**Background**

Workshops that fit connectors to fibre optic cables bond each fibre into its ceramic ferrule with heat-curing epoxy. They need an open-topped bench curing oven that takes a full batch with the cables still attached. We plan to build 400 a year.

**Goals**

- Cure at least 90 ferrules per load at 80 to 120 °C for 30 to 45 minutes, each within 5 °C of the set value.
- Take at least 36 whole SC or FC connectors without holders, at up to 180 °C.
- Reach 120 °C within 10 minutes, with holders in place.
- Hold cords without tools, in removable holders of at most 0.8 kg each.
- Time the cure and sound an alarm at its end.
- Factory cost of at most EUR 350, with at most EUR 5,000 of dedicated tooling.

**Constraints**

- Ferrules are 2.5 mm in diameter (IEC 61754). Ferrule and fibre stub reach up to 15 mm past the flange. Cords are 0.9, 2 and 3 mm (IEC 60794-2-50).
- Bench space, without the mains cord: 450 mm wide, 400 mm deep and 160 mm high. Mass up to 8.5 kg.
- Supply 220 V through a detachable C13 cord (IEC 60320). At most 900 W, as ovens share a circuit.
- A hand may lean on the housing with 100 N, or press on a holder with 50 N.
- The housing where hands rest stays below 55 °C through an eight-hour shift at 120 °C.
- No single control fault may leave the heat running unchecked.
- Live parts need a tool to reach. Fixed metal that can be touched is earthed.
- Indoor use, with epoxy drips and scraping. A technician can change heating elements, sensor and fuse without removing the hot surface.

## Design

## What the batch asks for

Ninety ferrules need close spacing, but their cords must lie side by side. A 3 mm cord needs a mouth of about 3.2 mm, and a wall of 1.8 mm between mouths is still machinable in laminate. That gives a 5 mm pitch.

The hot part must reach 180 °C, while cords, hands and wiring stay much cooler. The load cases are 100 N on the housing, 50 N on a holder, and thermal growth.

## Two rows over a sunken block

| Choice | Taken | Rejected, and why |
|---|---|---|
| Rows | Two holders of 50, back to back | One row of 90 is 450 mm long and uses the whole width before any housing |
| Hot surface | Block sunk in a trough | On a flat top, its hot sides stand among the hands and the holders need legs 50 mm longer |
| Holder | Aluminium row, laminate cable board | All aluminium weighs about 0.96 kg and heats the cords |
| Heat contact | Teeth standing in slots | A flat strip touches only the ribs: 935 mm² against 4,460 mm² |
| Heating | Two 400 W cartridges | One takes 7.4 minutes for the metal alone; two of 500 W exceed 900 W |
| Controls | Catalogue panel instruments | An own circuit board costs development and tooling that 400 a year repay slowly |

The housing is 400 x 280 x 100 mm on 15 mm feet. Its trough is 120 mm wide and 50 mm deep. The bays on either side hold the controls, and the decks above them carry the holders and cords.

## One block for holders and bare connectors

The block is aluminium 6061, 70 x 260 x 40 mm. Its 21 cross slots are 10.6 mm wide and 10 mm deep, at 12 mm pitch. Each slot takes an SC body or FC nut from either side, so 42 connectors fit. The price is ribs only 1.4 mm thick, which a dropped tool can bend.

Block and two strips weigh about 1.97 kg. Heating them by 100 K takes 1.97 x 900 x 100 = 177 kJ: 3.7 minutes at 800 W, or 7.4 at 400 W. One cartridge would leave 2.6 minutes for the laminate and the losses.

The cartridges enter from the rear, leads first. Their leads leave through a pocket under the block, where a stuck heater can be levered out.

## Keeping the heat out of the case

There is 25 mm of air on each side of the block, but only 8.8 mm at its front and rear. Four steatite stand-offs, 12 mm in diameter and 20 mm high, carry it. At 2.5 W/m K and 100 K difference they conduct 4 x 2.5 x 0.000113 / 0.02 x 100 = 5.7 W. Steel ones would conduct about 113 W. The block stays bright, so that it radiates little.

Between front and rear supports the block grows 200 x 23.6e-6 x 180 = 0.85 mm at 200 °C. The rear floor holes are therefore slots, with 1.75 mm of travel each way round the 5 mm shoulders. The shoulders leave 3 - 1.21 - 1.2 = 0.59 mm for 0.5 mm wave washers, which hold the supports down and let the rear pair slide. The floor is masked there, as 0.16 mm of paint would use up that room. Sheet 0.09 mm over size would too, and needs a thinner shim.

A window in the trough's floor gives access to heater leads, sensor and cut-out. A steel guard round it shuts in the wiring and dams spilt epoxy. It ends 1.5 mm below the block.

## A holder that aims the cord

The strip's grooves are 2.7 mm wide, 2.5 mm deep and 17 mm long, so ferrule and stub lie protected. The flange stops on the outer face.

Behind it, each comb slot narrows in steps of 2.9, 1.9 and 0.8 mm. Each step pinches its cord by 0.1 mm and points it at the ferrule, so the cord keeps the ferrule from sliding back.

Slot floors and deck are level, so strip teeth and a 12 mm ledge hold the holder flat. It weighs about 0.64 kg. Only its weight keeps it down, and it lifts straight off. Along the slots friction alone holds it with only about 0.3 x 0.64 x 9.81 = 1.9 N, so a snagged bundle of cords could drag the hot row across the deck onto a hand. Two stops, 8 mm high, are therefore welded to the deck outside each ledge. They leave the holder 1 mm to slide outwards, which keeps the row on the block. A harder pull can still tip the holder over them. A level pull on 3 mm cords acts 16 mm above the stops' edge, and the holder's weight 62 mm inside the ledge's, so that takes about 0.64 x 9.81 x 62 / 16 = 24 N. This hazard stays open: the ledges need a catch, which isn't in the model yet.

A cold strip in a block at 200 °C differs by 120 x 23.6e-6 x 180 = 0.51 mm at its end teeth; they have 1.05 mm.

## Three ways to stop the heat

The controller reads a thermocouple between the heaters and pulses a solid-state relay. If the relay sticks closed, the controller's separate limit contact cuts the supply and sounds the buzzer. If the controller itself fails, a hand-reset cut-out on the block opens at 230 °C.

The timer also sounds the buzzer, but heating continues until the operator acts.

## Made without dedicated tools

The tooling limit rules out moulds and press tools, so each made piece comes from sheet, bar, tube or board.

| Piece | Material | Process | What it asks of the shape |
|---|---|---|---|
| Case body | Steel DC01, 1.21 mm | Laser, bend, weld, powder coat | One thickness and radius; holes clear of bends |
| Front and rear panels | Steel DC01, 1.21 mm | Laser, weld, powder coat | Flat; cut-outs allow for paint |
| Bottom cover | Steel DC01, 1.21 mm | Laser, bend, powder coat | Webs wider than the sheet is thick |
| Guard | Mild steel S235 | Saw from tube, weld, powder coat | Stock section, 120 x 40 x 1.5 |
| Deck stop | Mild steel S235 | Saw from bar, chamfer, weld, powder coat | Stock section, 8 x 8 |
| Heating block | Aluminium 6061-T6 | Mill, gun-drill, ream | Slots wider than the cutter; bores made last |
| Ferrule strip | Aluminium 6061-T6 | Mill | Round inside corners |
| Comb board | Phenolic laminate | Mill and rout | Slots open at both ends |
| Ledge | Phenolic laminate | Saw, mill ends, counterbore | Plain section |

Bought parts are the controller, timer, relay, switches, lamp, buzzer, fused inlet, terminals, heaters, sensor, cut-out, stand-offs, feet, warning label and fasteners. The leads to the block have glass insulation.

## Assembly from below

1. Weld guard, deck stops, panels and studs to the body, then coat it with its threads, earth points, relay seat and support seats masked.
2. Fit the rear electrical parts and the ceramic terminal.
3. Screw the supports to the block, lower it in, and fasten it from below.
4. Slide in the heaters. Through the window, fit set screws, sensor, cut-out and earth.
5. Fit the front instruments and the warning label, then lay the wiring with the oven upside down.
6. Connect the cover's earth lead and screw the cover on.
7. Assemble the holders, set them on, and test earth, insulation, limit and alarm.

## Checked against the brief

| Target | Verdict |
|---|---|
| 90 ferrules; 36 connectors | Met: 100; 42 |
| Up to 180 °C without holders | Met by rating: 200 °C |
| Every ferrule within 5 °C | To be tested; the front 20 mm of the block has no heater in it, and the heaters' lead ends are unheated. The spread along the row and the drop from block to ferrules must be worked out before release |
| 120 °C in 10 minutes | To be tested; 3.7 minutes for the metal alone |
| Cords held without tools | To be tested; 0.1 mm pinch on each size; a cord 0.1 mm thin gets none and needs a narrower step |
| Holder up to 0.8 kg | Met: about 0.64 kg |
| 450 x 400 x 160 mm | Met: 400 x 301 x 139 mm; 344 mm deep at most as the timer cover swings |
| 8.5 kg | Met: about 7.5 kg |
| 220 V, C13, 900 W | Met: C14 inlet, about 808 W |
| 100 N on the housing | To be tested. The deck holds: on a strip 140 mm wide and 140 mm long, 3,500 N mm / 34.2 mm³ = 102 MPa, below the 140 MPa taken as DC01's lowest yield. A hand at a corner loads one foot through the bottom flange and the cover, which this sum does not cover; their bending has to be calculated too |
| 50 N on a holder | Met: 50 x 66 / 4 = 825 N mm, about 1 MPa at the 4.5 mm tongue; 10 MPa if a tenth of its width carries it. Cold phenolic laminate bears about 100 MPa, which leaves room for heat and screw holes |
| Housing below 55 °C | To be tested; estimated 42 °C at the deck's edge with the block at 200 °C. The panels at the block's ends still need an estimate |
| Single control fault | Met by the circuit; to be proved by fault tests |
| Live parts and earthing | Met: screwed cover; case, cover and block earthed |
| Timer and alarm | Met: timer to 99 h 99 min, whose contact sounds the buzzer |
| Epoxy drips and scraping | To be tested; the guard shields the wiring, but if scraping bends the 1.4 mm ribs, the slots need a wider pitch |
| Service | Met: heaters leave through the rear panel, sensor through the window, and the fuse is outside |
| EUR 350; EUR 5,000 tooling | Not costed; stock sections, catalogue controls and no moulds serve both. Parts, labour and stud-welding templates are to be priced |

Two more weak spots are not settled. The laminate holders serve only to 130 °C, so higher settings need a pass code, and a fault that runs to the 230 °C cut-out can ruin them. They need a board that stands 230 °C, unless the buyer, still to be asked, takes that loss. The hot block is open by purpose, so an engraved label, pinned to the front panel, warns of the hot surface; whether a label is enough is also a question for the buyer. If a holder does not lie level, a block that stands low needs shims on its supports; with one that stands high, the holders need them between ledge and board.

design.py (build123d, millimetres) builds the pieces and their assembly, and ends with product, the parts list, where each made piece names the folder of its shop programs. Its other words: bodies: what moves as one, the first standing still; joins: how the copies of a body hold; joints: a tree, each at 0 in the pose drawn; after: joints that move first; holds_by: the pair that keeps a setting, or hand, or load; loose: taken away before the rest moves; order: each copy with the way it comes from, and how far; show: about six seconds of the product at work; carries: the load of its use; yearly: how many are made in a year; spec: the ratings, loads, sizes and flows of such a product; harnesses: wires and cables with their ends, holds and runs, cut to length. Part 1 of 2:

FILE: design.py
"""Fibre optic connector curing oven: 100 ferrules on two fixtures, 220 V, 800 W."""
from math import atan2, cos, degrees, hypot, radians, sin, tan

from build123d import *


# Case, of 18 gauge steel. Heights on the panels count from the case's underside.
CASE_W, CASE_D, CASE_H, FOOT_H = 400, 280, 100, 15
SHEET, BEND_R, COAT = 1.21, 1.2, 0.08
TROUGH_W, TROUGH_DEEP = 120, 50
BODY_D, EDGE_R = CASE_D - 2 * SHEET, BEND_R + SHEET
FLANGE, LIP_H, COVER_GAP, COVER_HOLE = 20, 12, 1, 5.5
COVER_W, COVER_D, LIP_L = CASE_W - 6, BODY_D - 2 * COVER_GAP, CASE_W - 2 * FLANGE - 4
COVER_SCREWS = [(x, y) for x in (-188, 188) for y in (-125, 0, 125)]
FEET = [(x, y) for x in (-163, 163) for y in (-117, 117)]
VENT_W, VENT_L, VENT_PITCH = 4, 28, 10
COVER_VENTS = [(x, k * VENT_PITCH) for x in (-138, -100, 100, 138) for k in range(-2, 8)]  # no terminal lies over them
REAR_VENTS = [(x + k * VENT_PITCH, 74) for x in (-95, 95) for k in range(-2, 3)]
COVER_EARTH = (-140, 95)
CLEAR = {3: 3.4, 4: 4.5}  # ISO 273 clearance holes
CLINCH_HOLE, CLINCH_OD, STUD_D = {3: 4.2, 4: 5.4}, {3: 6.3, 4: 7.9}, 4

# Front panel
CONTROLLER, TIMER = (-138, 57), (138, 57)
LAMP, SWITCH, BUZZER, BUTTON = (-80, 77), (-80, 40), (80, 77), (80, 40)
METER, METER_BODY, METER_CUTOUT = 48, 44.8, 45.3  # IEC 61554
CONTROLLER_H, TIMER_H = 9, 9
DISPLAY, DISPLAY_ROWS = (32, 11), [(3, 13), (3, 0.5)]
TIMER_WINDOW, TIMER_WINDOW_Y = (43, 17), 13
LID, LID_H, LID_WALL, LID_HINGE = 51, 13, 1.2, (27.5, 3.5)
HOLE_16, HOLE_22 = 16.4, 22.5  # IEC 60947-5-1, with room for the coat
PILOT_H, BUZZER_H, BUTTON_STROKE = 6, 5, 3
SWITCH_CUTOUT, SWITCH_BODY, ROCKER_PIVOT, ROCKER_TILT = (22.2, 28.2), (21.8, 27.8), -2, 12
CONTROLLER_L, TIMER_L, SOCKET_L, PILOT_L, BUZZER_L, SWITCH_L, THREAD_L = 80, 70, 22, 30, 40, 20, 14
LABEL, LABEL_SIDE, LABEL_BORDER, LABEL_T = (0, 50), 50, 3, 0.8  # hot surface sign, ISO 7010 W017
LABEL_PINS, LABEL_PIN_D, LABEL_PIN_L = [(-14, -10), (14, -10)], 4, 3  # from the label's middle; they pass below the trough's floor

# Terminals of the electric parts, by their marks. Tabs are to IEC 61210, and screws stand as they do on a fork
TABS = {2.8: (0.5, 7), 4.8: (0.8, 7), 6.3: (0.8, 8)}  # width: thickness, length
FORK_T, FERRULE_COLLAR = 0.8, 3.4
CONTROLLER_MAINS = {"N": (-14, 16), "L": (-14, 8), "COM": (-14, 0), "HEAT": (-14, -8), "ALARM": (-14, -16)}
CONTROLLER_LOW = {"OUT+": (14, 16), "OUT-": (14, 8), "SPARE": (14, 0), "TC+": (14, -8), "TC-": (14, -16)}
SOCKET_SCREWS = dict(zip("78126543", [(x, y) for y in (-14, 14) for x in (-15, -5, 5, 15)]))
SWITCH_TABS = {"L1": (-5, 7), "L2": (-5, -7), "N1": (5, 7), "N2": (5, -7)}
RELAY_SCREWS = {"1": (-14, 22), "2": (14, 22), "3": (14, -22), "4": (-14, -22)}  # load 1 and 2, input 3 (plus) and 4 (minus)
BRIDGE_SCREWS = dict(zip("L1 L2 N1 N2 L3 L4 N3 N4".split(), [(x, y) for y in (6, -6) for x in (-16.5, -5.5, 5.5, 16.5)]))
INLET_TABS = {"L": (-7, 0), "N": (7, 0), "E": (0, 9)}  # from outside, live is on the left (IEC 60320)
PAIR_TABS, CUTOUT_TABS = {"1": (-4, 0), "2": (4, 0)}, {"1": (0, 12), "2": (0, -12)}
HEATER_LEADS, CERAMIC_POLES = {"1": (-1.5, 0), "2": (1.5, 0)}, {"N": (-6, 0), "H": (6, 0)}

# Rear panel, seen from inside
INLET, EARTH, BOND, TERMINALS, RELAY = (-160, 30), (-160, 74), (-135, 74), (-98, 38), (155, 50)
INLET_CUTOUT, INLET_PITCH, INLET_FLANGE, INLET_L = (27.5, 31.5), 40, 3, 20  # IEC 60320 C14
TERMINALS_PITCH, CERAMIC_PITCH, RELAY_PITCH, EAR_H = 60, 38, 47.6, 4
TERMINALS_H, CERAMIC_SIDE, CERAMIC_ENTRY, RELAY_H, RING_T, RING_L, BARREL_R, TOOTHED_T = 10, 20, 9, 23, 0.8, 15, 2, 0.5
INLET_SCREWS = [(INLET[0] + s * INLET_PITCH / 2, INLET[1]) for s in (-1, 1)]
MOUNT_STUDS = [(x + s * dx / 2, y + s * dy / 2) for (x, y), dx, dy in
               ((TERMINALS, TERMINALS_PITCH, 0), (RELAY, 0, RELAY_PITCH)) for s in (-1, 1)]

# Heating block. Its slots take an SC connector (9 x 7.4), an FC nut (to 10.5) or a tooth of a ferrule strip.
BLOCK_W, BLOCK_L, BLOCK_H = 70, 260, 40
SLOTS, SLOT_PITCH, SLOT_W, SLOT_DEEP = 21, 12, 10.6, 10
SUPPORT_D, SUPPORT_H, SUPPORT_THREAD, FLOOR_HOLE, GROWTH_SLOT = 12, 20, 8, 6, 8.5
SUPPORTS = [(x, y) for y in (-100, 100) for x in (-29, 29)]
SHOULDER_D, SHOULDER_L, SHOULDER_THREAD, WASHER_T = 5, 3, 6, 1.2  # the shoulder spans floor, washer and wave washer

# The heaters go in from the rear, leads first, until their tips are flush; their leads leave by a pocket in the block's underside.
HEATER_Z, HEATER_BORE, HEATER_D, HEATER_L, SERVICE_HOLE = 15, 10, 9.95, 240, 12  # bores H7
HEATER_XS, LEAD_END = (-11, 11), BLOCK_L / 2 - HEATER_L
POCKET, POCKET_Y, POCKET_DEEP, POCKET_R = (37, 18), -115, 22, 5
SERVICE_HOLES = [(x, CASE_H - TROUGH_DEEP + SUPPORT_H + HEATER_Z) for x in HEATER_XS]  # in the rear panel

# The guard stands round a window in the trough's floor and shuts in all that is wired under the block
GUARD, GUARD_Y, GUARD_WALL, GUARD_R, GUARD_H = (40, 120), -66, 1.5, 3, SUPPORT_H - 1.5
WINDOW, WINDOW_R = [side - 2 * GUARD_WALL for side in GUARD], GUARD_R - GUARD_WALL
SET_SCREWS = [(x, LEAD_END + 11) for x in HEATER_XS]  # on the heaters' unheated ends
SENSOR, CUTOUT, BLOCK_EARTH, CUTOUT_PITCH = (0, -18), (0, -52), (0, -96), 24
CUTOUT_SCREWS = [(CUTOUT[0] + s * CUTOUT_PITCH / 2, CUTOUT[1]) for s in (-1, 1)]
SENSOR_L, CUTOUT_H, CUTOUT_EAR = 14, 11, 0.6
# places, thread, depth of thread
BLOCK_TAPS = [(SUPPORTS, 4, 10), ([SENSOR], 6, 12), (SET_SCREWS, 4, 13), ([BLOCK_EARTH], 4, 9), (CUTOUT_SCREWS, 3, 6.5)]
PITCH = {3: 0.5, 4: 0.7, 6: 1}  # ISO 261 coarse

# Under the trough's warm floor: ceramic terminal and the block's earth on clinch studs, P-clips on weld studs
WELD_STUD_L, WELD_FLANGE_D, WELD_FLANGE_H = 10, 5.5, 0.8  # ISO 13918 PT; clips and mounts are clamped on the flange
CERAMIC, FLOOR_EARTH = (10, 28), (-30, -42)
CERAMIC_STUDS = [(CERAMIC[0] + s * CERAMIC_PITCH / 2, CERAMIC[1]) for s in (-1, 1)]
FLOOR_STUDS = [FLOOR_EARTH, *CERAMIC_STUDS]
SPINE_Y, DRIVE_Y, LEADS_X, CUTOUT_X = 75, 115, 32, 48  # lanes of the mains loom, the relay's drive, the heaters' and the cut-out's leads
BREAKOUTS = {"to_inlet": -135, "to_strip": TERMINALS[0], "to_left": -72, "to_ceramic": CERAMIC[0], "to_cutout": CUTOUT_X, "to_right": 72}  # x along the loom
CLIP_W, CLIP_T, CLIP_WEB, CLIP_REACH = 10, 1.5, 1, 8
CLIP_SIZES = {"Twin P-clip": (5, 2), "Large P-clip": (6, 1), "Medium P-clip": (5, 1), "Small P-clip": (3, 1)}  # bore, bundles side by side
CLIPS = {  # x and y of the bundle next to the stud, and the angle at which it lies from the stud
    "Twin P-clip": {"heat_front": (LEADS_X, -70, 180), "heat_rear": (LEADS_X, -30, 180)},
    "Large P-clip": {"spine_left": (-48, SPINE_Y, 90)},
    "Medium P-clip": {"cutout_clip": (CUTOUT_X, 10, 0), "spine_right": (28, SPINE_Y, 90)},
    "Small P-clip": {"sensor_clip": (-52, SENSOR[1], -90), "drive_left": (-30, DRIVE_Y, -90), "drive_right": (30, DRIVE_Y, -90)}}

# In the two bays the wiring is tied to mounts on weld studs, which leave no mark outside
MOUNT_W, MOUNT_T, MOUNT_H, MOUNT_REACH, TIE_SLOT = 10, 2, 5, 12, (4, 1.6)
LEFT, RIGHT, FORWARD, BACK, UPWARD, DOWNWARD = (-1, 0, 0), (1, 0, 0), (0, -1, 0), (0, 1, 0), (0, 0, 1), (0, 0, -1)
WALL_X, SIDE_X, ROOF_Z, SIDE_Z = TROUGH_W / 2 + SHEET, CASE_W / 2 - SHEET, FOOT_H + CASE_H - SHEET, FOOT_H + CONTROLLER[1]
TRUNK_Z, DRIVE_X = 82, -102
MOUNTS = {  # place, the way that the mount faces, the way of the bundle
    "left_front": ((-WALL_X, -55, TRUNK_Z), LEFT, BACK), "left_rear": ((-WALL_X, 25, TRUNK_Z), LEFT, BACK),
    "right_front": ((WALL_X, -45, TRUNK_Z), RIGHT, FORWARD), "right_rear": ((WALL_X, 25, TRUNK_Z), RIGHT, FORWARD),
    "side_front": ((-SIDE_X, -15, SIDE_Z), RIGHT, BACK), "side_rear": ((-SIDE_X, 45, SIDE_Z), RIGHT, BACK),
    "relay_tie": ((118, 100, ROOF_Z), DOWNWARD, RIGHT),
    "deck_front": ((DRIVE_X, -15, ROOF_Z), DOWNWARD, BACK), "deck_rear": ((DRIVE_X, 60, ROOF_Z), DOWNWARD, BACK),
    "drive_drop": ((-WALL_X, DRIVE_Y, TRUNK_Z), LEFT, UPWARD), "drive_end": ((100, BODY_D / 2, 40), FORWARD, LEFT)}

# Fixture: x = 0 at the strip's inner face, z = 0 under its teeth. Grooves take 2.5 ferrules (IEC 61754).
FIXTURE_X, FIXTURE_W, FIXTURE_H = -7, 107, 24
FERRULES, FERRULE_PITCH, GROOVE_W, GROOVE_DEEP, GROOVE_R = 50, 5, 2.7, 2.5, 1.2
STRIP_W, RAIL_W, STRIP_END, STRIP_END_R = 25, 17, 4.5, 2.5
TOOTH_GAP, TOOTH_H = 3.5, 10.3  # a cold strip goes into a block at 200 C
TEETH_L = SLOTS * SLOT_PITCH - TOOTH_GAP
LEDGE_W, LEDGE_H = 16, 12
LEDGE_BORE, LEDGE_BORE_DEEP = 6, 7
BOARD_T, TONGUE_T, NOTCH_GAP, NOTCH_R = FIXTURE_H - LEDGE_H, 4.5, 0.8, 2
COMB_W, SLOPE = 39, 10
# A cable slot has a mouth and three steps, which pinch cords of 3, 2 and 0.9 (IEC 60794-2-50) by 0.1 and aim them at the ferrule.
COMB_STEPS = [(3.2, 0.8, 0), (2.9, 2.4, 0), (1.9, 3.6, 0.9), (0.8, 4.3, 1.6)]  # width, depth at the outer edge, rise in degrees
SLOPE_END = COMB_W - FIXTURE_W + (BOARD_T - TONGUE_T) / tan(radians(SLOPE))
STRIP_SCREWS, STRIP_TAP = [(-21, k * 9 * SLOT_PITCH) for k in (-1, 0, 1)], 7
LEDGE_SCREWS, BOARD_TAP = [(LEDGE_W / 2 - FIXTURE_W, y) for y in (-100, 0, 100)], 5.8
LEAN, LEAN_HEADING, LEAN_OFFSET = 47, 227, 34

# Stops on the deck, outside the ledges of both fixtures, so that snagged cords do not slide a hot strip off the block; a level pull of about 24 N still tips a fixture over them
STOP, STOP_L, STOP_GAP = 8, 30, 1
STOPS = [(s * (FIXTURE_W - FIXTURE_X + STOP_GAP + STOP / 2), y) for s in (-1, 1) for y in (-85, 85)]

UP = (Align.CENTER, Align.CENTER, Align.MIN)
DOWN = (Align.CENTER, Align.CENTER, Align.MAX)
FLIP = Rot(180, 0, 0)


# ---------------------------------------------------------------- made pieces
def body_line():
    """Middle of the body's sheet, from the left bottom flange over decks and trough to the right one."""
    t = SHEET / 2
    half = [(CASE_W / 2 - FLANGE, SHEET + t), (CASE_W / 2 - t, SHEET + t), (CASE_W / 2 - t, CASE_H - t),
            (TROUGH_W / 2 + t, CASE_H - t), (TROUGH_W / 2 + t, CASE_H - TROUGH_DEEP - t)]
    return [(-x, z) for x, z in half] + half[::-1]


def folded(line):
    """Section of a sheet that is folded along a middle line."""
    with BuildSketch() as section:
        with BuildLine():
            FilletPolyline(*line, radius=BEND_R + SHEET / 2)
        trace(line_width=SHEET)
    return section.sketch


def make_case_body():
    with BuildPart() as body:
        with BuildSketch(Plane.XZ):
            add(folded(body_line()))
        extrude(amount=BODY_D / 2, both=True)
        with BuildSketch():
            with Locations(*COVER_SCREWS):
                Circle(CLINCH_HOLE[4] / 2)
            with Locations((0, GUARD_Y)):
                RectangleRounded(*WINDOW, WINDOW_R)
            with Locations(*FLOOR_STUDS):
                Circle(STUD_D / 2)
            with Locations(*SUPPORTS[:2]):
                Circle(FLOOR_HOLE / 2)
            with Locations(*SUPPORTS[2:]):  # the hot block grows into these slots
                SlotOverall(GROWTH_SLOT, FLOOR_HOLE, rotation=90)
        extrude(amount=CASE_H - TROUGH_DEEP, mode=Mode.SUBTRACT)
    return body.part


def make_guard():
    with BuildPart() as guard:
        with BuildSketch():
            RectangleRounded(*GUARD, GUARD_R)
            RectangleRounded(*WINDOW, WINDOW_R, mode=Mode.SUBTRACT)
        extrude(amount=GUARD_H)
    return guard.part


def panel_outline():
    with BuildSketch() as outline:
        Rectangle(CASE_W, CASE_H, align=(Align.CENTER, Align.MIN))
        fillet(outline.vertices(), EDGE_R)
    return outline.sketch


def make_front_panel():
    with BuildPart() as panel:
        with BuildSketch():
            add(panel_outline())
            with Locations(CONTROLLER, TIMER):
                Rectangle(METER_CUTOUT, METER_CUTOUT, mode=Mode.SUBTRACT)
            with Locations(SWITCH):
                Rectangle(*SWITCH_CUTOUT, mode=Mode.SUBTRACT)
            with Locations(LAMP, BUTTON):
                Circle(HOLE_16 / 2, mode=Mode.SUBTRACT)
            with Locations(BUZZER):
                Circle(HOLE_22 / 2, mode=Mode.SUBTRACT)
            with Locations(*[(LABEL[0] + x, LABEL[1] + y) for x, y in LABEL_PINS]):
                Circle(LABEL_PIN_D / 2, mode=Mode.SUBTRACT)
        extrude(amount=-SHEET)
    return panel.part


def make_rear_panel():
    with BuildPart() as panel:
        with BuildSketch():
            add(panel_outline())
            with Locations(INLET):
                Rectangle(*INLET_CUTOUT, mode=Mode.SUBTRACT)
            with Locations(*INLET_SCREWS):
                Circle(CLINCH_HOLE[3] / 2, mode=Mode.SUBTRACT)
            with Locations(*MOUNT_STUDS, EARTH, BOND):
                Circle(STUD_D / 2, mode=Mode.SUBTRACT)
            with Locations(*SERVICE_HOLES):  # a heater is drawn out through its hole
                Circle(SERVICE_HOLE / 2, mode=Mode.SUBTRACT)
            with Locations(*REAR_VENTS):
                SlotOverall(VENT_L, VENT_W, rotation=90, mode=Mode.SUBTRACT)
        extrude(amount=-SHEET)
    return panel.part


def make_bottom_cover():
    y, t = (COVER_D - SHEET) / 2, SHEET / 2
    with BuildPart() as cover:
        with BuildSketch(Plane.YZ):
            add(folded([(-y, LIP_H), (-y, t), (y, t), (y, LIP_H)]))
        extrude(amount=LIP_L / 2, both=True)
        Box(COVER_W, COVER_D - 2 * EDGE_R, SHEET, align=UP)
        with BuildSketch():
            with Locations(*COVER_SCREWS):  # wide, for the scatter of the bent and welded case
                Circle(COVER_HOLE / 2)
            with Locations(*FEET):
                Circle(CLINCH_HOLE[4] / 2)
            with Locations(COVER_EARTH):
                Circle(STUD_D / 2)
            with Locations(*COVER_VENTS):
                SlotOverall(VENT_L, VENT_W)
        extrude(amount=SHEET, mode=Mode.SUBTRACT)
    return cover.part


def drill_depth(d, depth):
    """To the drill's point, under a thread of that depth."""
    return round(depth + 2 * PITCH[d] + 0.3 * (d - PITCH[d]), 1)


def tapped_hole(d, depth):
    """A blind tapped hole, from z = 0 down."""
    core, tip = (d - PITCH[d]) / 2, drill_depth(d, depth)
    with BuildPart() as hole:
        with BuildSketch(Plane.XZ):
            Polygon((0, 0), (0, -tip), (core, 0.6 * core - tip), (core, -depth), (d / 2, -depth), (d / 2, 0), align=None)
        revolve(axis=Axis.Z)
    return hole.part


def make_heating_block():
    with BuildPart() as block:
        Box(BLOCK_W, BLOCK_L, BLOCK_H, align=UP)
        with Locations((0, 0, BLOCK_H)), GridLocations(0, SLOT_PITCH, 1, SLOTS):
            Box(BLOCK_W, SLOT_W, SLOT_DEEP, align=DOWN, mode=Mode.SUBTRACT)
        with BuildSketch():
            with Locations((0, POCKET_Y)):
                RectangleRounded(*POCKET, POCKET_R)
        extrude(amount=POCKET_DEEP, mode=Mode.SUBTRACT)
        with Locations(*[(x, BLOCK_L / 2, HEATER_Z) for x in HEATER_XS]):
            Cylinder(HEATER_BORE / 2, BLOCK_L / 2 - POCKET_Y, rotation=(90, 0, 0), align=UP, mode=Mode.SUBTRACT)
        for places, d, depth in BLOCK_TAPS:
            hole = FLIP * tapped_hole(d, depth)
            with Locations(*places):
                add(hole, mode=Mode.SUBTRACT)
    return block.part


def make_ferrule_strip():
    hole = tapped_hole(3, STRIP_TAP)
    with BuildPart() as strip:
        with Locations((-STRIP_W / 2, 0, TOOTH_H)):
            Box(STRIP_W, BLOCK_L, FIXTURE_H - TOOTH_H, align=UP)
            with GridLocations(0, SLOT_PITCH, 1, SLOTS):
                Box(STRIP_W, SLOT_PITCH - TOOTH_GAP, TOOTH_H, align=DOWN)
        with BuildSketch(Plane.XY.offset(LEDGE_H)):  # rebate for the board's tongue
            with Locations((-STRIP_W, 0)):
                RectangleRounded(2 * (STRIP_W - RAIL_W), BLOCK_L - 2 * STRIP_END, STRIP_END_R)
        extrude(amount=BOARD_T, mode=Mode.SUBTRACT)
        with BuildSketch(Plane.YZ):  # ferrule grooves
            with Locations((0, FIXTURE_H)), GridLocations(FERRULE_PITCH, 0, FERRULES, 1):
                RectangleRounded(GROOVE_W, 2 * GROOVE_DEEP, GROOVE_R)
        extrude(amount=-STRIP_W, mode=Mode.SUBTRACT)
        with Locations(*[(x, y, LEDGE_H) for x, y in STRIP_SCREWS]):
            add(hole, mode=Mode.SUBTRACT)
    return strip.part


def board_outline():
    """Corners of the comb board, clockwise, as (x, y, radius): its tongue lies between the strip's ends."""
    end, tongue, notch = BLOCK_L / 2, BLOCK_L / 2 - STRIP_END - NOTCH_GAP, -STRIP_W - NOTCH_GAP
    half = [(-FIXTURE_W, end, 0), (notch, end, 0), (notch, tongue, NOTCH_R), (-RAIL_W, tongue, STRIP_END_R)]
    return half + [(x, -y, r) for x, y, r in half[::-1]]


def make_comb_board():
    hole = FLIP * tapped_hole(3, BOARD_TAP)
    with BuildPart() as board:
        with BuildSketch() as plan:
            Polygon(*[(x, y) for x, y, r in board_outline()[::-1]], align=None)
            for x, y, r in board_outline():
                if r:
                    fillet(plan.vertices().sort_by_distance((x, y, 0))[0], r)
        extrude(amount=BOARD_T)
        with BuildSketch(Plane.XZ):  # the slope leaves room for the boots
            Polygon((COMB_W - FIXTURE_W, BOARD_T), (SLOPE_END, TONGUE_T), (0, TONGUE_T), (0, BOARD_T), align=None)
        extrude(amount=BLOCK_L / 2, both=True, mode=Mode.SUBTRACT)
        for width, depth, rise in COMB_STEPS:
            with Locations((-FIXTURE_W, 0, BOARD_T - depth)), GridLocations(0, FERRULE_PITCH, 1, FERRULES):
                Box(2 * FIXTURE_W, width, BOARD_T, rotation=(0, -rise, 0), align=UP, mode=Mode.SUBTRACT)
        with Locations(*STRIP_SCREWS):
            Hole(CLEAR[3] / 2)
        with Locations(*LEDGE_SCREWS):
            add(hole, mode=Mode.SUBTRACT)
    return board.part


def make_deck_stop():
    with BuildPart() as stop:
        Box(STOP, STOP_L, STOP, align=UP)
        chamfer(stop.edges().group_by(Axis.Z)[-1], 1)
    return stop.part


def make_ledge():
    with BuildPart() as ledge:
        Box(LEDGE_W, BLOCK_L, LEDGE_H, align=UP)
        with Locations(*[Pos(0, y) * FLIP for x, y in LEDGE_SCREWS]):
            CounterBoreHole(CLEAR[3] / 2, LEDGE_BORE / 2, LEDGE_BORE_DEEP)
    return ledge.part


# ---------------------------------------------------------------- bought parts; z = 0 is the face that they sit on
def make_pan_screw(d, length):
    across, high = {3: (5.6, 2.4), 4: (8, 3.1)}[d]
    with BuildPart() as screw:
        Cylinder(across / 2, high, align=UP)
        fillet(screw.edges().sort_by(Axis.Z)[-1], high / 2)
        Cylinder(d / 2, length, align=DOWN)
        with Locations((0, 0, high)), PolarLocations(0, 2, angular_range=180):
            Box(d, d / 5, high / 2, align=DOWN, mode=Mode.SUBTRACT)
    return screw.part


def make_socket_screw(d, length, key, head=0):
    with BuildPart() as screw:
        Cylinder(d / 2, length, align=DOWN)
        if head:
            Cylinder(head / 2, d, align=UP)
        with BuildSketch(Plane.XY.offset(d if head else 0)):
            RegularPolygon(key / 2, 6, major_radius=False)
        extrude(amount=-d / 2, mode=Mode.SUBTRACT)
    return screw.part


def make_nut(d, flats, high, sides=6):
    with BuildPart() as nut:
        with BuildSketch():
            RegularPolygon(flats / 2, sides, major_radius=False)
            Circle(d / 2, mode=Mode.SUBTRACT)
        extrude(amount=high)
    return nut.part


def make_round(bore, *steps):
    """A round part from (diameter, from z, to z) steps."""
    with BuildPart() as part:
        for d, z0, z1 in steps:
            with Locations((0, 0, z0)):
                Cylinder(d / 2, z1 - z0, align=UP)
        if bore:
            Hole(bore / 2)
    return part.part


def make_support():
    with BuildPart() as support:
        add(make_round(0, (SUPPORT_D, 0, SUPPORT_H), (4, SUPPORT_H, SUPPORT_H + SUPPORT_THREAD)))
        Cylinder(2, SUPPORT_THREAD, align=UP, mode=Mode.SUBTRACT)
    return support.part


def make_shoulder_screw():
    with BuildPart() as screw:
        add(make_socket_screw(4, SHOULDER_L + SHOULDER_THREAD, 2.5, 9))
        Cylinder(SHOULDER_D / 2, SHOULDER_L, align=DOWN)
    return screw.part


def make_foot():
    with BuildPart() as foot:
        Cone(15, 13, FOOT_H, align=UP)
        fillet(foot.edges().sort_by(Axis.Z)[-1], 2)
        with Locations((0, 0, FOOT_H)):
            CounterBoreHole(CLEAR[4] / 2, 5.5, FOOT_H - EAR_H)
    return foot.part


def terminal_screw(d):
    return Pos(0, 0, FORK_T) * make_pan_screw(d, 2 * FORK_T)


def tab(width):
    thick, length = TABS[width]
    with BuildPart() as blade:
        Box(thick, width, length, align=DOWN)
    return blade.part


def make_controller():
    screw = FLIP * terminal_screw(3)
    with BuildPart() as meter:
        Box(METER, METER, CONTROLLER_H, align=UP)
        fillet(meter.edges().filter_by(Axis.Z), 1)
        with Locations((0, 0, CONTROLLER_H)):
            Box(METER - 4, METER - 4, 1, align=DOWN, mode=Mode.SUBTRACT)
        Box(METER_BODY, METER_BODY, CONTROLLER_L, align=DOWN)
        with Locations((0, 0, -CONTROLLER_L)):
            with Locations(*CONTROLLER_MAINS.values(), *CONTROLLER_LOW.values()):
                add(screw)
            with GridLocations(28, 8, 2, 6):  # barriers between the forks
                Box(16, 1, 5, align=DOWN)
    return meter.part


def make_controller_face():
    with BuildPart() as face:
        Box(METER - 4, METER - 4, 1, align=DOWN)
        with Locations(*DISPLAY_ROWS):
            Box(*DISPLAY, 1, align=DOWN, mode=Mode.SUBTRACT)
        with Locations((0, -9)):
            Box(METER - 4, 0.6, 0.3, align=DOWN, mode=Mode.SUBTRACT)
        with Locations((0, -15)), GridLocations(10, 0, 4, 1):  # keys
            Cylinder(3.2, 0.6, align=UP)
        with Locations((-18, 7)), GridLocations(0, 6, 1, 4):  # status lights
            Box(2.5, 1.5, 0.3, align=UP)
    return face.part


def make_display(width, height):
    with BuildPart() as display:
        Box(width, height, 1, align=DOWN)
        with BuildSketch():
            with GridLocations(7.5, 0, 4, 1):
                Rectangle(5, 8.5)
                with GridLocations(0, 3.8, 1, 2):
                    Rectangle(3, 2.7, mode=Mode.SUBTRACT)
        extrude(amount=-0.3, mode=Mode.SUBTRACT)
    return display.part


def octal_plug():
    with BuildPart() as plug:
        Cylinder(4, 14, align=DOWN)
        with PolarLocations(17.45 / 2, 8):
            Cylinder(1.2, 11, align=DOWN)
    return plug.part


def make_timer():
    with BuildPart() as timer:
        with Locations((0, 0, LID_WALL)):
            Box(METER, METER, TIMER_H - LID_WALL, align=UP)
            Box(METER_BODY, METER_BODY, TIMER_L + LID_WALL, align=DOWN)
        with Locations((0, 0, -TIMER_L)):
            add(octal_plug())
        with Locations((0, TIMER_WINDOW_Y, TIMER_H)):
            Box(*TIMER_WINDOW, 1, align=DOWN, mode=Mode.SUBTRACT)
        with Locations((0, -9, TIMER_H)):  # five thumbwheels, each with its two keys
            Box(35, 22, 1, align=UP)
            with GridLocations(6.5, 14, 5, 2):
                Box(4, 3.5, 2.5, align=UP)
            with GridLocations(6.5, 0, 5, 1):
                Box(3.5, 5, 1, align=UP, mode=Mode.SUBTRACT)
    return timer.part


def make_timer_socket():
    screw = FLIP * terminal_screw(3)
    with BuildPart() as socket:
        Box(42, 42, SOCKET_L, align=DOWN)
        add(octal_plug(), mode=Mode.SUBTRACT)
        with Locations((0, 0, -SOCKET_L)):
            with Locations(*SOCKET_SCREWS.values()):
                add(screw)
            with GridLocations(10, 28, 5, 2):  # barriers between the forks
                Box(1.5, 14, 5, align=DOWN)
    return socket.part


def make_lid_frame():
    y, z = LID_HINGE
    with BuildPart() as frame:
        Box(LID, LID, LID_WALL, align=UP)
        Box(METER_BODY, METER_BODY, LID_WALL, align=UP, mode=Mode.SUBTRACT)
        with Locations((0, y, 0)):
            Box(LID - 8, 4, LID_WALL, align=UP)
            with GridLocations(LID - 11, 0, 2, 1):
                Box(3, 3, z + 1.5, align=UP)
        with Locations((0, y, z)):
            Cylinder(1, LID - 8, rotation=(0, 90, 0))
    return frame.part


def make_lid():
    y, z = LID_HINGE
    with BuildPart() as lid:
        with Locations((0, 0, LID_WALL)):
            Box(LID, LID, LID_H - LID_WALL, align=UP)
            fillet(lid.edges().filter_by(Axis.Z), LID_WALL)
            Box(LID - 2 * LID_WALL, LID - 2 * LID_WALL, LID_H - 2 * LID_WALL, align=UP, mode=Mode.SUBTRACT)
        with Locations((-16, y, z), (16, y, z)):  # knuckles
            Cylinder(2, 6, rotation=(0, 90, 0))
            with Locations((0, -1.75, 0)):
                Box(6, 1.5, 3)
            Cylinder(1.1, 6, rotation=(0, 90, 0), mode=Mode.SUBTRACT)
        with Locations((0, -LID / 2, LID_H)):  # finger lip
            Box(12, 3, LID_WALL, align=DOWN)
    return lid.part


def make_panel_clip():
    with BuildPart() as clip:
        Box(METER + 2, METER + 6, 12, align=DOWN)
        Box(METER_BODY, METER_BODY, 12, align=DOWN, mode=Mode.SUBTRACT)
    return clip.part


def make_switch():
    (w, h), grip, blade = SWITCH_BODY, SHEET + 2 * COAT, tab(6.3)
    with BuildPart() as switch:
        Box(27, 33, 2, align=UP)
        fillet(switch.edges().filter_by(Axis.Z), 1)
        Box(w, h, SWITCH_L, align=DOWN)
        with BuildSketch(Plane.YZ):  # barbs behind the coated panel
            Polygon((h / 2, -grip), (h / 2, -6), (h / 2 + 0.9, -grip), align=None)
            mirror(about=Plane.YZ)
        extrude(amount=4, both=True)
        with Locations((0, 0, 2)):
            Box(w - 2.2, h - 2.4, 12, align=DOWN, mode=Mode.SUBTRACT)
        with Locations((0, 0, -SWITCH_L)), Locations(*SWITCH_TABS.values()):
            add(blade)
    return switch.part


def make_rocker():
    with BuildPart() as rocker:
        with BuildSketch(Plane.YZ) as side:
            Polygon((-13, -3), (13, -3), (13, 9), (0, 5.5), (-13, 9), align=None)
            Circle(12.6, mode=Mode.INTERSECT)
            fillet(side.vertices().group_by(Axis.Y)[-1], 1.5)
        extrude(amount=9.7, both=True)
    return rocker.part


def make_pilot_body(bezel, high, thread, length, seat):
    """Body of a round lamp, button or buzzer, with its two tabs."""
    blade = tab(2.8)
    with BuildPart() as body:
        Cylinder(bezel / 2, high, align=UP)
        chamfer(body.edges().sort_by(Axis.Z)[-1], 0.5)
        Cylinder(thread / 2, THREAD_L, align=DOWN)
        Cylinder(thread / 2 - 1, length, align=DOWN)
        with Locations((0, 0, 1)):
            Cylinder(seat / 2, high, align=UP, mode=Mode.SUBTRACT)
        with Locations((0, 0, -length)), Locations(*PAIR_TABS.values()):
            add(blade)
    return body.part


def make_lens(d, high):
    with BuildPart() as lens:
        Cylinder(d / 2, high, align=UP)
        fillet(lens.edges().sort_by(Axis.Z)[-1], 1)
    return lens.part


def make_buzzer_cap():
    with BuildPart() as cap:
        add(make_lens(29, 11))
        Cylinder(12, BUZZER_H - 1, align=DOWN)
        with Locations((0, 0, 2.5), (0, 0, 5), (0, 0, 7.5)):  # grip rings
            Torus(14.5, 0.4, mode=Mode.SUBTRACT)
        with BuildSketch(Plane.XY.offset(11)):  # sunk face round a boss
            Circle(8.5)
            Circle(3.2, mode=Mode.SUBTRACT)
        extrude(amount=-0.8, mode=Mode.SUBTRACT)
        with BuildSketch(Plane.XY.offset(11)):  # sound openings
            with PolarLocations(10.5, 12):
                Circle(1.2)
            Circle(1.5)
        extrude(amount=-4, mode=Mode.SUBTRACT)
    return cap.part


def make_triangle(side):
    low = side / 2 * tan(radians(30))
    with BuildPart() as label:
        with BuildSketch() as outline:
            Polygon((-side / 2, -low), (side / 2, -low), (0, 2 * low), align=None)
            fillet(outline.vertices(), 3)
        extrude(amount=LABEL_T)
    return label.part


def make_label():
    with BuildPart() as label:
        add(make_triangle(LABEL_SIDE))
        with Locations(*LABEL_PINS):
            Cylinder(LABEL_PIN_D / 2, LABEL_PIN_L, align=DOWN)
    return label.part


def make_label_face():
    with BuildPart() as face:
        add(make_triangle(LABEL_SIDE - 2 * LABEL_BORDER / tan(radians(30))))
        with BuildSketch():  # heat that rises from a surface
            with Locations((0, -6)):
                Rectangle(20, 2.5)
            with Locations((0, 2)), GridLocations(6, 0, 3, 1):
                SlotOverall(9, 2, rotation=90)
        extrude(amount=LABEL_T, mode=Mode.SUBTRACT)
    return face.part


def make_inlet():
    (w, h), blade = INLET_CUTOUT, tab(4.8)
    with BuildPart() as inlet:
        with BuildSketch():
            RectangleRounded(INLET_PITCH + 9, h + 3, 4)
            with GridLocations(INLET_PITCH, 0, 2, 1):
                Circle(CLEAR[3] / 2, mode=Mode.SUBTRACT)
        extrude(amount=INLET_FLANGE)
        Box(w - 0.5, h - 0.5, INLET_L, align=DOWN)
        with BuildSketch(Plane.XY.offset(INLET_FLANGE)) as mouth:
            with Locations((0, 5)):
                Rectangle(24.5, 16.5)
            chamfer(mouth.vertices().group_by(Axis.Y)[-1], 4.5)
            with Locations((-7, 3), (7, 3), (0, 7)):  # pins
                Rectangle(2, 4, mode=Mode.SUBTRACT)
        extrude(amount=-17, mode=Mode.SUBTRACT)
        with Locations((0, -10, INLET_FLANGE)):  # fuse drawer
            Box(24, 8, 1, align=UP)
        with Locations((0, 0, -INLET_L)), Locations(*INLET_TABS.values()):
            add(blade)
    return inlet.part


def make_relay():
    screw = terminal_screw(4)
    with BuildPart() as relay:
        Box(45, 58, RELAY_H, align=UP)
        with Locations((0, 0, EAR_H)), GridLocations(0, RELAY_PITCH, 1, 2):
            Box(13, 13, RELAY_H, align=UP, mode=Mode.SUBTRACT)
            Hole(CLEAR[4] / 2)
        with Locations((0, 0, RELAY_H)), Locations(*RELAY_SCREWS.values()):
            add(screw)
    return relay.part


def make_terminal_strip():
    screw = terminal_screw(3)
    with BuildPart() as strip:
        Box(TERMINALS_PITCH + 10, 22, EAR_H, align=UP)
        Box(46, 22, TERMINALS_H, align=UP)
        with GridLocations(22, 0, 3, 1):  # barriers beside the live and the neutral bridge
            Box(2, 22, TERMINALS_H + 5, align=UP)
        with GridLocations(TERMINALS_PITCH, 0, 2, 1):
            Hole(CLEAR[4] / 2)
        with Locations((0, 0, TERMINALS_H)), Locations(*BRIDGE_SCREWS.values()):
            add(screw)
    return strip.part


def make_ceramic_terminal():
    with BuildPart() as block:
        Box(CERAMIC_PITCH + 10, 12, EAR_H, align=UP)
        Box(24, CERAMIC_SIDE, 16, align=UP)
        with GridLocations(CERAMIC_PITCH, 0, 2, 1):
            Hole(CLEAR[4] / 2)
        with Locations(*CERAMIC_POLES.values()):
            with Locations((0, 0, 16)), GridLocations(0, 10, 1, 2):  # sunk clamping screws
                Hole(2.5, 3)
            with Locations((0, 0, CERAMIC_ENTRY)), GridLocations(0, CERAMIC_SIDE, 1, 2):  # mouths for two ferrules each
                Cylinder(FERRULE_COLLAR, 2, rotation=(90, 0, 0), mode=Mode.SUBTRACT)
    return block.part


def make_ring_terminal():
    with BuildPart() as ring:
        with BuildSketch():
            Circle(4)
            Rectangle(RING_L, 3.5, align=(Align.MIN, Align.CENTER))
            Circle(4.3 / 2, mode=Mode.SUBTRACT)
        extrude(amount=RING_T)
        with Locations((RING_L - 3, 0, BARREL_R)):
            Cylinder(BARREL_R, 6, rotation=(0, 90, 0))
    return ring.part


def make_thermocouple():
    with BuildPart() as sensor:
        with BuildSketch():
            RegularPolygon(5, 6, major_radius=False)
        extrude(amount=4)
        Cylinder(3, 10, align=DOWN)
        Cylinder(2.2, SENSOR_L, align=UP)
    return sensor.part


def make_cutout():
    blade = FLIP * Rot(0, 0, 90) * tab(6.3)
    with BuildPart() as cutout:
        with BuildSketch():
            SlotCenterToCenter(CUTOUT_PITCH, 7)
            with GridLocations(CUTOUT_PITCH, 0, 2, 1):
                Circle(CLEAR[3] / 2, mode=Mode.SUBTRACT)
        extrude(amount=CUTOUT_EAR)
        Cylinder(8, CUTOUT_H, align=UP)
        with Locations((0, 0, CUTOUT_H)):
            Cylinder(2, 5, align=UP)  # reset button
            with Locations(*CUTOUT_TABS.values()):  # the tabs point at the window
                add(blade)
            Box(6.3, 2 * CUTOUT_TABS["1"][1] + TABS[6.3][0], TABS[6.3][0], align=DOWN)
    return cutout.part


def clip_eye(bore, lane=0):
    """Middle of a bundle in a P-clip, from the clip's hole."""
    return CLIP_REACH + bore / 2 + lane * (bore + CLIP_WEB), 0, CLIP_T + bore / 2


def make_p_clip(bore, bundles):
    (x, _, z), pitch = clip_eye(bore, (bundles - 1) / 2), bore + CLIP_WEB
    with BuildPart() as clip:
        with BuildSketch():
            Circle(CLIP_W / 2)
            Rectangle(x, CLIP_W, align=(Align.MIN, Align.CENTER))
            Circle(CLEAR[4] / 2, mode=Mode.SUBTRACT)
        extrude(amount=CLIP_T)
        with BuildSketch(Plane.XZ), Locations((x, z)):
            SlotOverall(2 * z + (bundles - 1) * pitch, 2 * z)
            with GridLocations(pitch, 0, bundles, 1):
                Circle(bore / 2, mode=Mode.SUBTRACT)
        extrude(amount=CLIP_W / 2, both=True)
    return clip.part


def make_tie_mount():
    with BuildPart() as mount:
        with BuildSketch():
            with Locations((MOUNT_REACH / 2, 0)):
                SlotCenterToCenter(MOUNT_REACH, MOUNT_W)
            with Locations((MOUNT_REACH, 0)):
                Circle(CLEAR[4] / 2, mode=Mode.SUBTRACT)
        extrude(amount=MOUNT_T)
        Box(5, 8, MOUNT_H, align=UP)
        with Locations((0, 0, MOUNT_T)):  # the tie passes under the bridge
            Box(MOUNT_W, *TIE_SLOT, align=UP, mode=Mode.SUBTRACT)
    return mount.part


# ---------------------------------------------------------------- places
DECK_Z = FOOT_H + CASE_H
FLOOR_Z = DECK_Z - TROUGH_DEEP
FRONT = Location((0, -CASE_D / 2, FOOT_H), (90, 0, 0))  # outer face of the front panel
REAR = Location((0, BODY_D / 2, FOOT_H), (90, 0, 0))  # inner face of the rear panel
UNDER = Pos(0, 0, FLOOR_Z - SHEET)  # underside of the trough's floor
BLOCK = Pos(0, 0, FLOOR_Z + SUPPORT_H)
FIXTURE = Pos(FIXTURE_X, 0, DECK_Z)


def leaning():
    tilt = Rot(0, 0, LEAN_HEADING) * Rot(-LEAN, 0, 0)
    n = Plane(tilt).z_dir
    out = EDGE_R / hypot(n.X, n.Z)
    corner = Vector(CASE_W / 2 - EDGE_R + out * n.X, -CASE_D / 2, DECK_Z - EDGE_R + out * n.Z)
    down = (corner.Z - LEDGE_H * cos(radians(LEAN))) / sin(radians(LEAN))
    skew = degrees(atan2((BLOCK_L - TEETH_L) / 2, FIXTURE_W - LEDGE_W))
    return Pos(corner) * tilt * Pos(LEAN_OFFSET, down, -LEDGE_H) * Rot(0, 0, skew) * Pos(0, -TEETH_L / 2, 0)


FIXTURES = [FIXTURE, leaning()]
controller, timer, lamp, switch, buzzer, button = (FRONT * Pos(*p) for p in (CONTROLLER, TIMER, LAMP, SWITCH, BUZZER, BUTTON))
terminals, relay = (REAR * Pos(*p) for p in (TERMINALS, RELAY))
ceramic = UNDER * Pos(*CERAMIC) * FLIP
inlet = REAR * Pos(*INLET, -SHEET) * Rot(0, 180, 0)
sensor, cutout = (BLOCK * Pos(*p) * FLIP for p in (SENSOR, CUTOUT))
HEATER_TOP = HEATER_Z + HEATER_BORE / 2  # the set screws press the heaters against the top of their bores
heaters = [BLOCK * Pos(x, LEAD_END, HEATER_TOP - HEATER_D / 2) * Rot(-90, 0, 0) for x in HEATER_XS]
# one ring to each earth point: the inlet's, both ends of the cover's lead, both ends of the block's
earth_points = [REAR * Pos(*EARTH), REAR * Pos(*BOND), Pos(*COVER_EARTH, FOOT_H + SHEET), UNDER * Pos(*FLOOR_EARTH) * FLIP, BLOCK * Pos(*BLOCK_EARTH) * FLIP]
rings = [point * Pos(0, 0, TOOTHED_T) * Rot(0, 0, angle) for point, angle in zip(earth_points, (-135, -90, -20, 90, -90))]
ON_FLANGE = Pos(0, 0, WELD_FLANGE_H)
clips = {kind: [UNDER * Pos(x, y) * Rot(0, 0, angle) * Pos(-clip_eye(bore)[0], 0) * FLIP * ON_FLANGE for x, y, angle in CLIPS[kind].values()]
         for kind, (bore, _) in CLIP_SIZES.items()}
mounts = {name: Plane(point, Vector(along).cross(Vector(faces)), faces).location * ON_FLANGE for name, (point, faces, along) in MOUNTS.items()}
clip_studs, mount_studs = sum(clips.values(), []), [place * Pos(MOUNT_REACH, 0) for place in mounts.values()]
ON_RING = Pos(0, 0, RING_T)
BEHIND = Pos(0, 0, -SHEET)

if __name__ == "__main__":
    board, strip, ledge, stop = make_comb_board(), make_ferrule_strip(), make_ledge(), make_deck_stop()
    pan_3, pan_4, strip_screw, cover_screw, cutout_screw = (make_pan_screw(*size) for size in ((3, 8), (4, 8), (3, 10), (4, 6), (3, 6)))
    lock_nut, wave_washer, toothed_washer = make_nut(4, 7, 5), make_round(5.3, (10, 0, 0.5)), make_round(4.3, (8, 0, TOOTHED_T))
    ledge_screw, block_screw, set_screw = make_socket_screw(3, 10, 2.5, 5.5), make_shoulder_screw(), make_socket_screw(4, 10, 2)
    clinch = {d: make_round(d, (CLINCH_HOLE[d], -0.9, 0), (CLINCH_OD[d], 0, d / 2)) for d in (3, 4)}
    stud, washer, heater = make_round(0, (STUD_D, 0, 12)), make_round(5.1, (10, 0, WASHER_T)), make_round(0, (HEATER_D, 0, HEATER_L))
    support, foot, ring, clip, nut_16 = make_support(), make_foot(), make_ring_terminal(), make_panel_clip(), make_nut(16, 19, 5)
    pilot, display = make_pilot_body(19, PILOT_H, 16, PILOT_L, 15.5), make_display(*DISPLAY)
    weld_stud, tie_mount = make_round(0, (WELD_FLANGE_D, -WELD_FLANGE_H, 0), (STUD_D, 0, WELD_STUD_L - WELD_FLANGE_H)), make_tie_mount()
    p_clips = {kind: make_p_clip(*size) for kind, size in CLIP_SIZES.items()}
    assembly = Compound(children=[
        Pos(0, 0, FOOT_H) * make_case_body(),  # Case body-1
        FRONT * make_front_panel(),  # Front panel-1
        REAR * make_rear_panel(),  # Rear panel-1
        Pos(0, 0, FOOT_H) * make_bottom_cover(),  # Bottom cover-1
        *[Pos(*p, FOOT_H + 2 * SHEET) * clinch[4] for p in COVER_SCREWS],  # Clinch nut M4
        *[Pos(*p, FOOT_H + SHEET) * clinch[4] for p in FEET],  # Clinch nut M4
        *[REAR * Pos(*p) * clinch[3] for p in INLET_SCREWS],  # Clinch nut M3
        *[REAR * Pos(*p, -SHEET) * stud for p in (*MOUNT_STUDS, EARTH, BOND)],  # Stud
        Pos(*COVER_EARTH, FOOT_H) * stud,  # Stud-7
        *[Pos(*p, FLOOR_Z) * FLIP * stud for p in FLOOR_STUDS],  # Stud
        *[Pos(*p, FOOT_H) * FLIP * foot for p in FEET],  # Foot
        *[Pos(*p, FOOT_H - EAR_H) * FLIP * pan_4 for p in FEET],  # Foot screw
        *[Pos(*p, FOOT_H) * FLIP * cover_screw for p in COVER_SCREWS],  # Cover screw
        Pos(0, GUARD_Y, FLOOR_Z) * make_guard(),  # Guard-1
        *[Pos(*p, DECK_Z) * stop for p in STOPS],  # Deck stop
        BLOCK * make_heating_block(),  # Heating block-1
        *[Pos(*p, FLOOR_Z) * support for p in SUPPORTS],  # Support
        *[Pos(*p, FLOOR_Z - SHEET) * FLIP * washer for p in SUPPORTS],  # Washer
        *[Pos(*p, FLOOR_Z - SHEET - WASHER_T) * FLIP * wave_washer for p in SUPPORTS],  # Wave washer
        *[Pos(*p, FLOOR_Z - SHOULDER_L) * FLIP * block_screw for p in SUPPORTS],  # Block screw
        *[place * heater for place in heaters],  # Cartridge heater
        *[BLOCK * Pos(*p, HEATER_TOP - HEATER_D - 10) * FLIP * set_screw for p in SET_SCREWS],  # Set screw
        sensor * make_thermocouple(),  # Thermocouple-1
        cutout * make_cutout(),  # Thermal cut-out-1
        *[BLOCK * Pos(*p, -CUTOUT_EAR) * FLIP * cutout_screw for p in CUTOUT_SCREWS],  # Cut-out screw
        rings[4] * ON_RING * pan_4,  # Earth screw-1
        *[place * toothed_washer for place in earth_points],  # Toothed washer
        *[place * ring for place in rings[:3]],  # Earth ring terminal
        *[place * ring for place in rings[3:]],  # Nickel ring terminal
        inlet * make_inlet(),  # Mains inlet-1
        *[REAR * Pos(*p, -SHEET - INLET_FLANGE) * FLIP * pan_3 for p in INLET_SCREWS],  # Inlet screw
        terminals * make_terminal_strip(),  # Terminal strip-1
        ceramic * make_ceramic_terminal(),  # Ceramic terminal-1
        relay * make_relay(),  # Solid-state relay-1
        *[REAR * Pos(*p, EAR_H) * lock_nut for p in MOUNT_STUDS],  # Lock nut
        *[UNDER * Pos(*p, -EAR_H) * FLIP * lock_nut for p in CERAMIC_STUDS],  # Lock nut
        *[place * ON_RING * lock_nut for place in rings[:4]],  # Earth nut
        *[place * weld_stud for place in mount_studs + clip_studs],  # Weld stud
        *[place * tie_mount for place in mounts.values()],  # Tie mount
        *[place * Pos(0, 0, MOUNT_T) * lock_nut for place in mount_studs],  # Mount nut
        *[place * p_clips["Twin P-clip"] for place in clips["Twin P-clip"]],  # Twin P-clip
        *[place * p_clips["Large P-clip"] for place in clips["Large P-clip"]],  # Large P-clip
        *[place * p_clips["Medium P-clip"] for place in clips["Medium P-clip"]],  # Medium P-clip
        *[place * p_clips["Small P-clip"] for place in clips["Small P-clip"]],  # Small P-clip
        *[place * Pos(0, 0, CLIP_T) * lock_nut for place in clip_studs],  # Clip nut
        controller * make_controller(),  # Controller-1
        controller * Pos(0, 0, CONTROLLER_H) * make_controller_face(),  # Controller face-1
        controller * Pos(*DISPLAY_ROWS[0], CONTROLLER_H) * display,  # Actual value display-1
        controller * Pos(*DISPLAY_ROWS[1], CONTROLLER_H) * display,  # Set value display-1
        timer * make_timer(),  # Timer-1
        timer * Pos(0, TIMER_WINDOW_Y, TIMER_H) * make_display(*TIMER_WINDOW),  # Timer display-1
        timer * make_lid_frame(),  # Timer cover frame-1
        timer * make_lid(),  # Timer cover-1
        timer * Pos(0, 0, -TIMER_L) * make_timer_socket(),  # Timer socket-1
        *[place * BEHIND * clip for place in (controller, timer)],  # Panel clip
        switch * make_switch(),  # Power switch-1
        switch * Pos(0, 0, ROCKER_PIVOT) * Rot(ROCKER_TILT, 0, 0) * make_rocker(),  # Rocker-1
        lamp * pilot,  # Heating lamp-1
        lamp * Pos(0, 0, 1) * make_lens(15.5, 9),  # Lamp lens-1
        button * pilot,  # Timer switch-1
        button * Pos(0, 0, 1 + BUTTON_STROKE) * make_lens(15.3, 6),  # Button-1
        buzzer * make_pilot_body(29, BUZZER_H, 22, BUZZER_L, 24),  # Buzzer-1
        buzzer * Pos(0, 0, BUZZER_H) * make_buzzer_cap(),  # Buzzer cap-1
        *[place * BEHIND * FLIP * nut_16 for place in (lamp, button)],  # Panel nut M16
        buzzer * BEHIND * FLIP * make_nut(22, 27, 7, 8),  # Panel nut M22-1
        FRONT * Pos(*LABEL) * make_label(),  # Warning label-1
        FRONT * Pos(*LABEL, LABEL_T) * make_label_face(),  # Label face-1
        *[place * strip for place in FIXTURES],  # Ferrule strip
        *[place * Pos(0, 0, LEDGE_H) * board for place in FIXTURES],  # Comb board
        *[place * Pos(LEDGE_W / 2 - FIXTURE_W, 0, 0) * ledge for place in FIXTURES],  # Ledge

        *[place * Pos(*p, LEDGE_H + TONGUE_T) * strip_screw for place in FIXTURES for p in STRIP_SCREWS],  # Strip screw
        *[place * Pos(*p, LEDGE_BORE_DEEP) * FLIP * ledge_screw for place in FIXTURES for p in LEDGE_SCREWS],  # Ledge screw
    ])


# ---------------------------------------------------------------- product
def at(place, x=0, y=0, z=0):
    return list((place * Pos(x, y, z)).position)


def way(place, x=0, y=0, z=0):
    return list(Vector(at(place, x, y, z)) - place.position)


def end(copy, by, place, z, pins, out, only=None):
    """Like terminals on the pins of one part, or only on those named."""
    points = {pin: at(place, *pins[pin], z) for pin in (only.split() if only else pins)}
    middle = [sum(axis) / len(points) for axis in zip(*points.values())]
    return {"on": copy, "by": by, "at": middle, "out": out, "pins": points}


def spades(copy, width, place, depth, pins, only=None):
    """Fully insulated, locking receptacles on the tabs behind a panel part."""
    return {**end(copy, f"spade {width}", place, -depth - TABS[width][1], pins, way(place, z=-1), only), "row": way(place, y=1)}


def forks(copy, d, place, z, pins, out, only=None):
    """Insulated forks under the screws of one face."""
    return {**end(copy, f"fork M{d}", place, z, pins, out, only), "row": way(place, z=z / abs(z))}


def ring_end(copy, terminal, place):
    return {"on": copy, "drawn": terminal, "by": "ring M4", "at": at(place, RING_L, 0, BARREL_R), "out": way(place, x=1), "row": way(place, z=1)}


def clipped(*names, lane=0):
    """The named P-clips, which their nuts close."""
    return {name: {"by": f"{kind}-{k}", "at": at(place, *clip_eye(bore, lane)), "along": way(place, y=1), "after": "Clip nut-1"}
            for kind, (bore, _) in CLIP_SIZES.items() for k, (name, place) in enumerate(zip(CLIPS[kind], clips[kind]), 1) if name in names}


def tied(**across):
    """Ties on the named mounts, each round a bundle of that diameter."""
    return {name: {"tie": f"Tie mount-{k}", "at": at(place, z=MOUNT_H + across[name] / 2), "along": way(place, y=1)}
            for k, (name, place) in enumerate(mounts.items(), 1) if name in across}


def covered(cover, *via):
    return {"via": via, "cover": cover}


def dressed(*via, **more):
    return {"via": via, "dressed": True, **more}


# Power and earth are 0.75 mm2, the rest 0.5, in H05V2-K for 90 C. To the block they are nickel-plated, in glass braid for 400 C.
LIVE, NEUTRAL, EARTHED, HOT = "0.75 mm2 brown", "0.75 mm2 blue", "0.75 mm2 green-yellow", "0.75 mm2 white glass braid"
SWITCHED, CONTROL, THIN_LIVE, THIN_NEUTRAL = "0.75 mm2 black", "0.5 mm2 red", "0.5 mm2 brown", "0.5 mm2 blue"
GLASS_SLEEVE = "white glass sleeve"
MAINS_A, HEAT_A, SMALL_A = 3.7, 3.64, 0.02
SPINE_Z = clipped("spine_left")["spine_left"]["at"][2]

mains_loom = {
    "name": "Mains loom", "after": "Large P-clip-1",
    "ends": {
        "inlet": spades("Mains inlet-1", 4.8, inlet, INLET_L, INLET_TABS, "L N"),
        "switch": spades("Power switch-1", 6.3, switch, SWITCH_L, SWITCH_TABS),
        "lamp": spades("Heating lamp-1", 2.8, lamp, PILOT_L, PAIR_TABS),
        "button": spades("Timer switch-1", 2.8, button, PILOT_L, PAIR_TABS),
        "buzzer": spades("Buzzer-1", 2.8, buzzer, BUZZER_L, PAIR_TABS),
        "strip_top": forks("Terminal strip-1", 3, terminals, TERMINALS_H, BRIDGE_SCREWS, UPWARD, "L1 L2 N1 N2"),
        "strip_low": forks("Terminal strip-1", 3, terminals, TERMINALS_H, BRIDGE_SCREWS, DOWNWARD, "L3 L4 N3 N4"),
        "controller": forks("Controller-1", 3, controller, -CONTROLLER_L, CONTROLLER_MAINS, LEFT),
        "timer_low": forks("Timer socket-1", 3, timer, -TIMER_L - SOCKET_L, SOCKET_SCREWS, DOWNWARD, "7 8 2"),
        "timer_top": forks("Timer socket-1", 3, timer, -TIMER_L - SOCKET_L, SOCKET_SCREWS, UPWARD, "6"),
        **{f"relay_{pin}": forks("Solid-state relay-1", 4, relay, RELAY_H, RELAY_SCREWS, UPWARD, pin) for pin in "12"},
        "cutout": {**end("Thermal cut-out-1", "spade 6.3 nickel, glass-sleeved", cutout, CUTOUT_H + TABS[6.3][1], CUTOUT_TABS, DOWNWARD), "row": RIGHT},
        "ceramic": end("Ceramic terminal-1", "ferrule", ceramic * Pos(0, -CERAMIC_SIDE / 2), CERAMIC_ENTRY, CERAMIC_POLES, BACK)},
    "holds": {
        **clipped("spine_left", "spine_right", "cutout_clip"),
        **tied(left_front=6.5, left_rear=6.5, right_front=4, right_rear=3.5, side_front=5.5, side_rear=5.5, relay_tie=4.5),
        **{name: {"at": [x, SPINE_Y, SPINE_Z], "along": RIGHT} for name, x in BREAKOUTS.items()},
        "to_timer": {"at": [69, -10, TRUNK_Z], "along": BACK}},
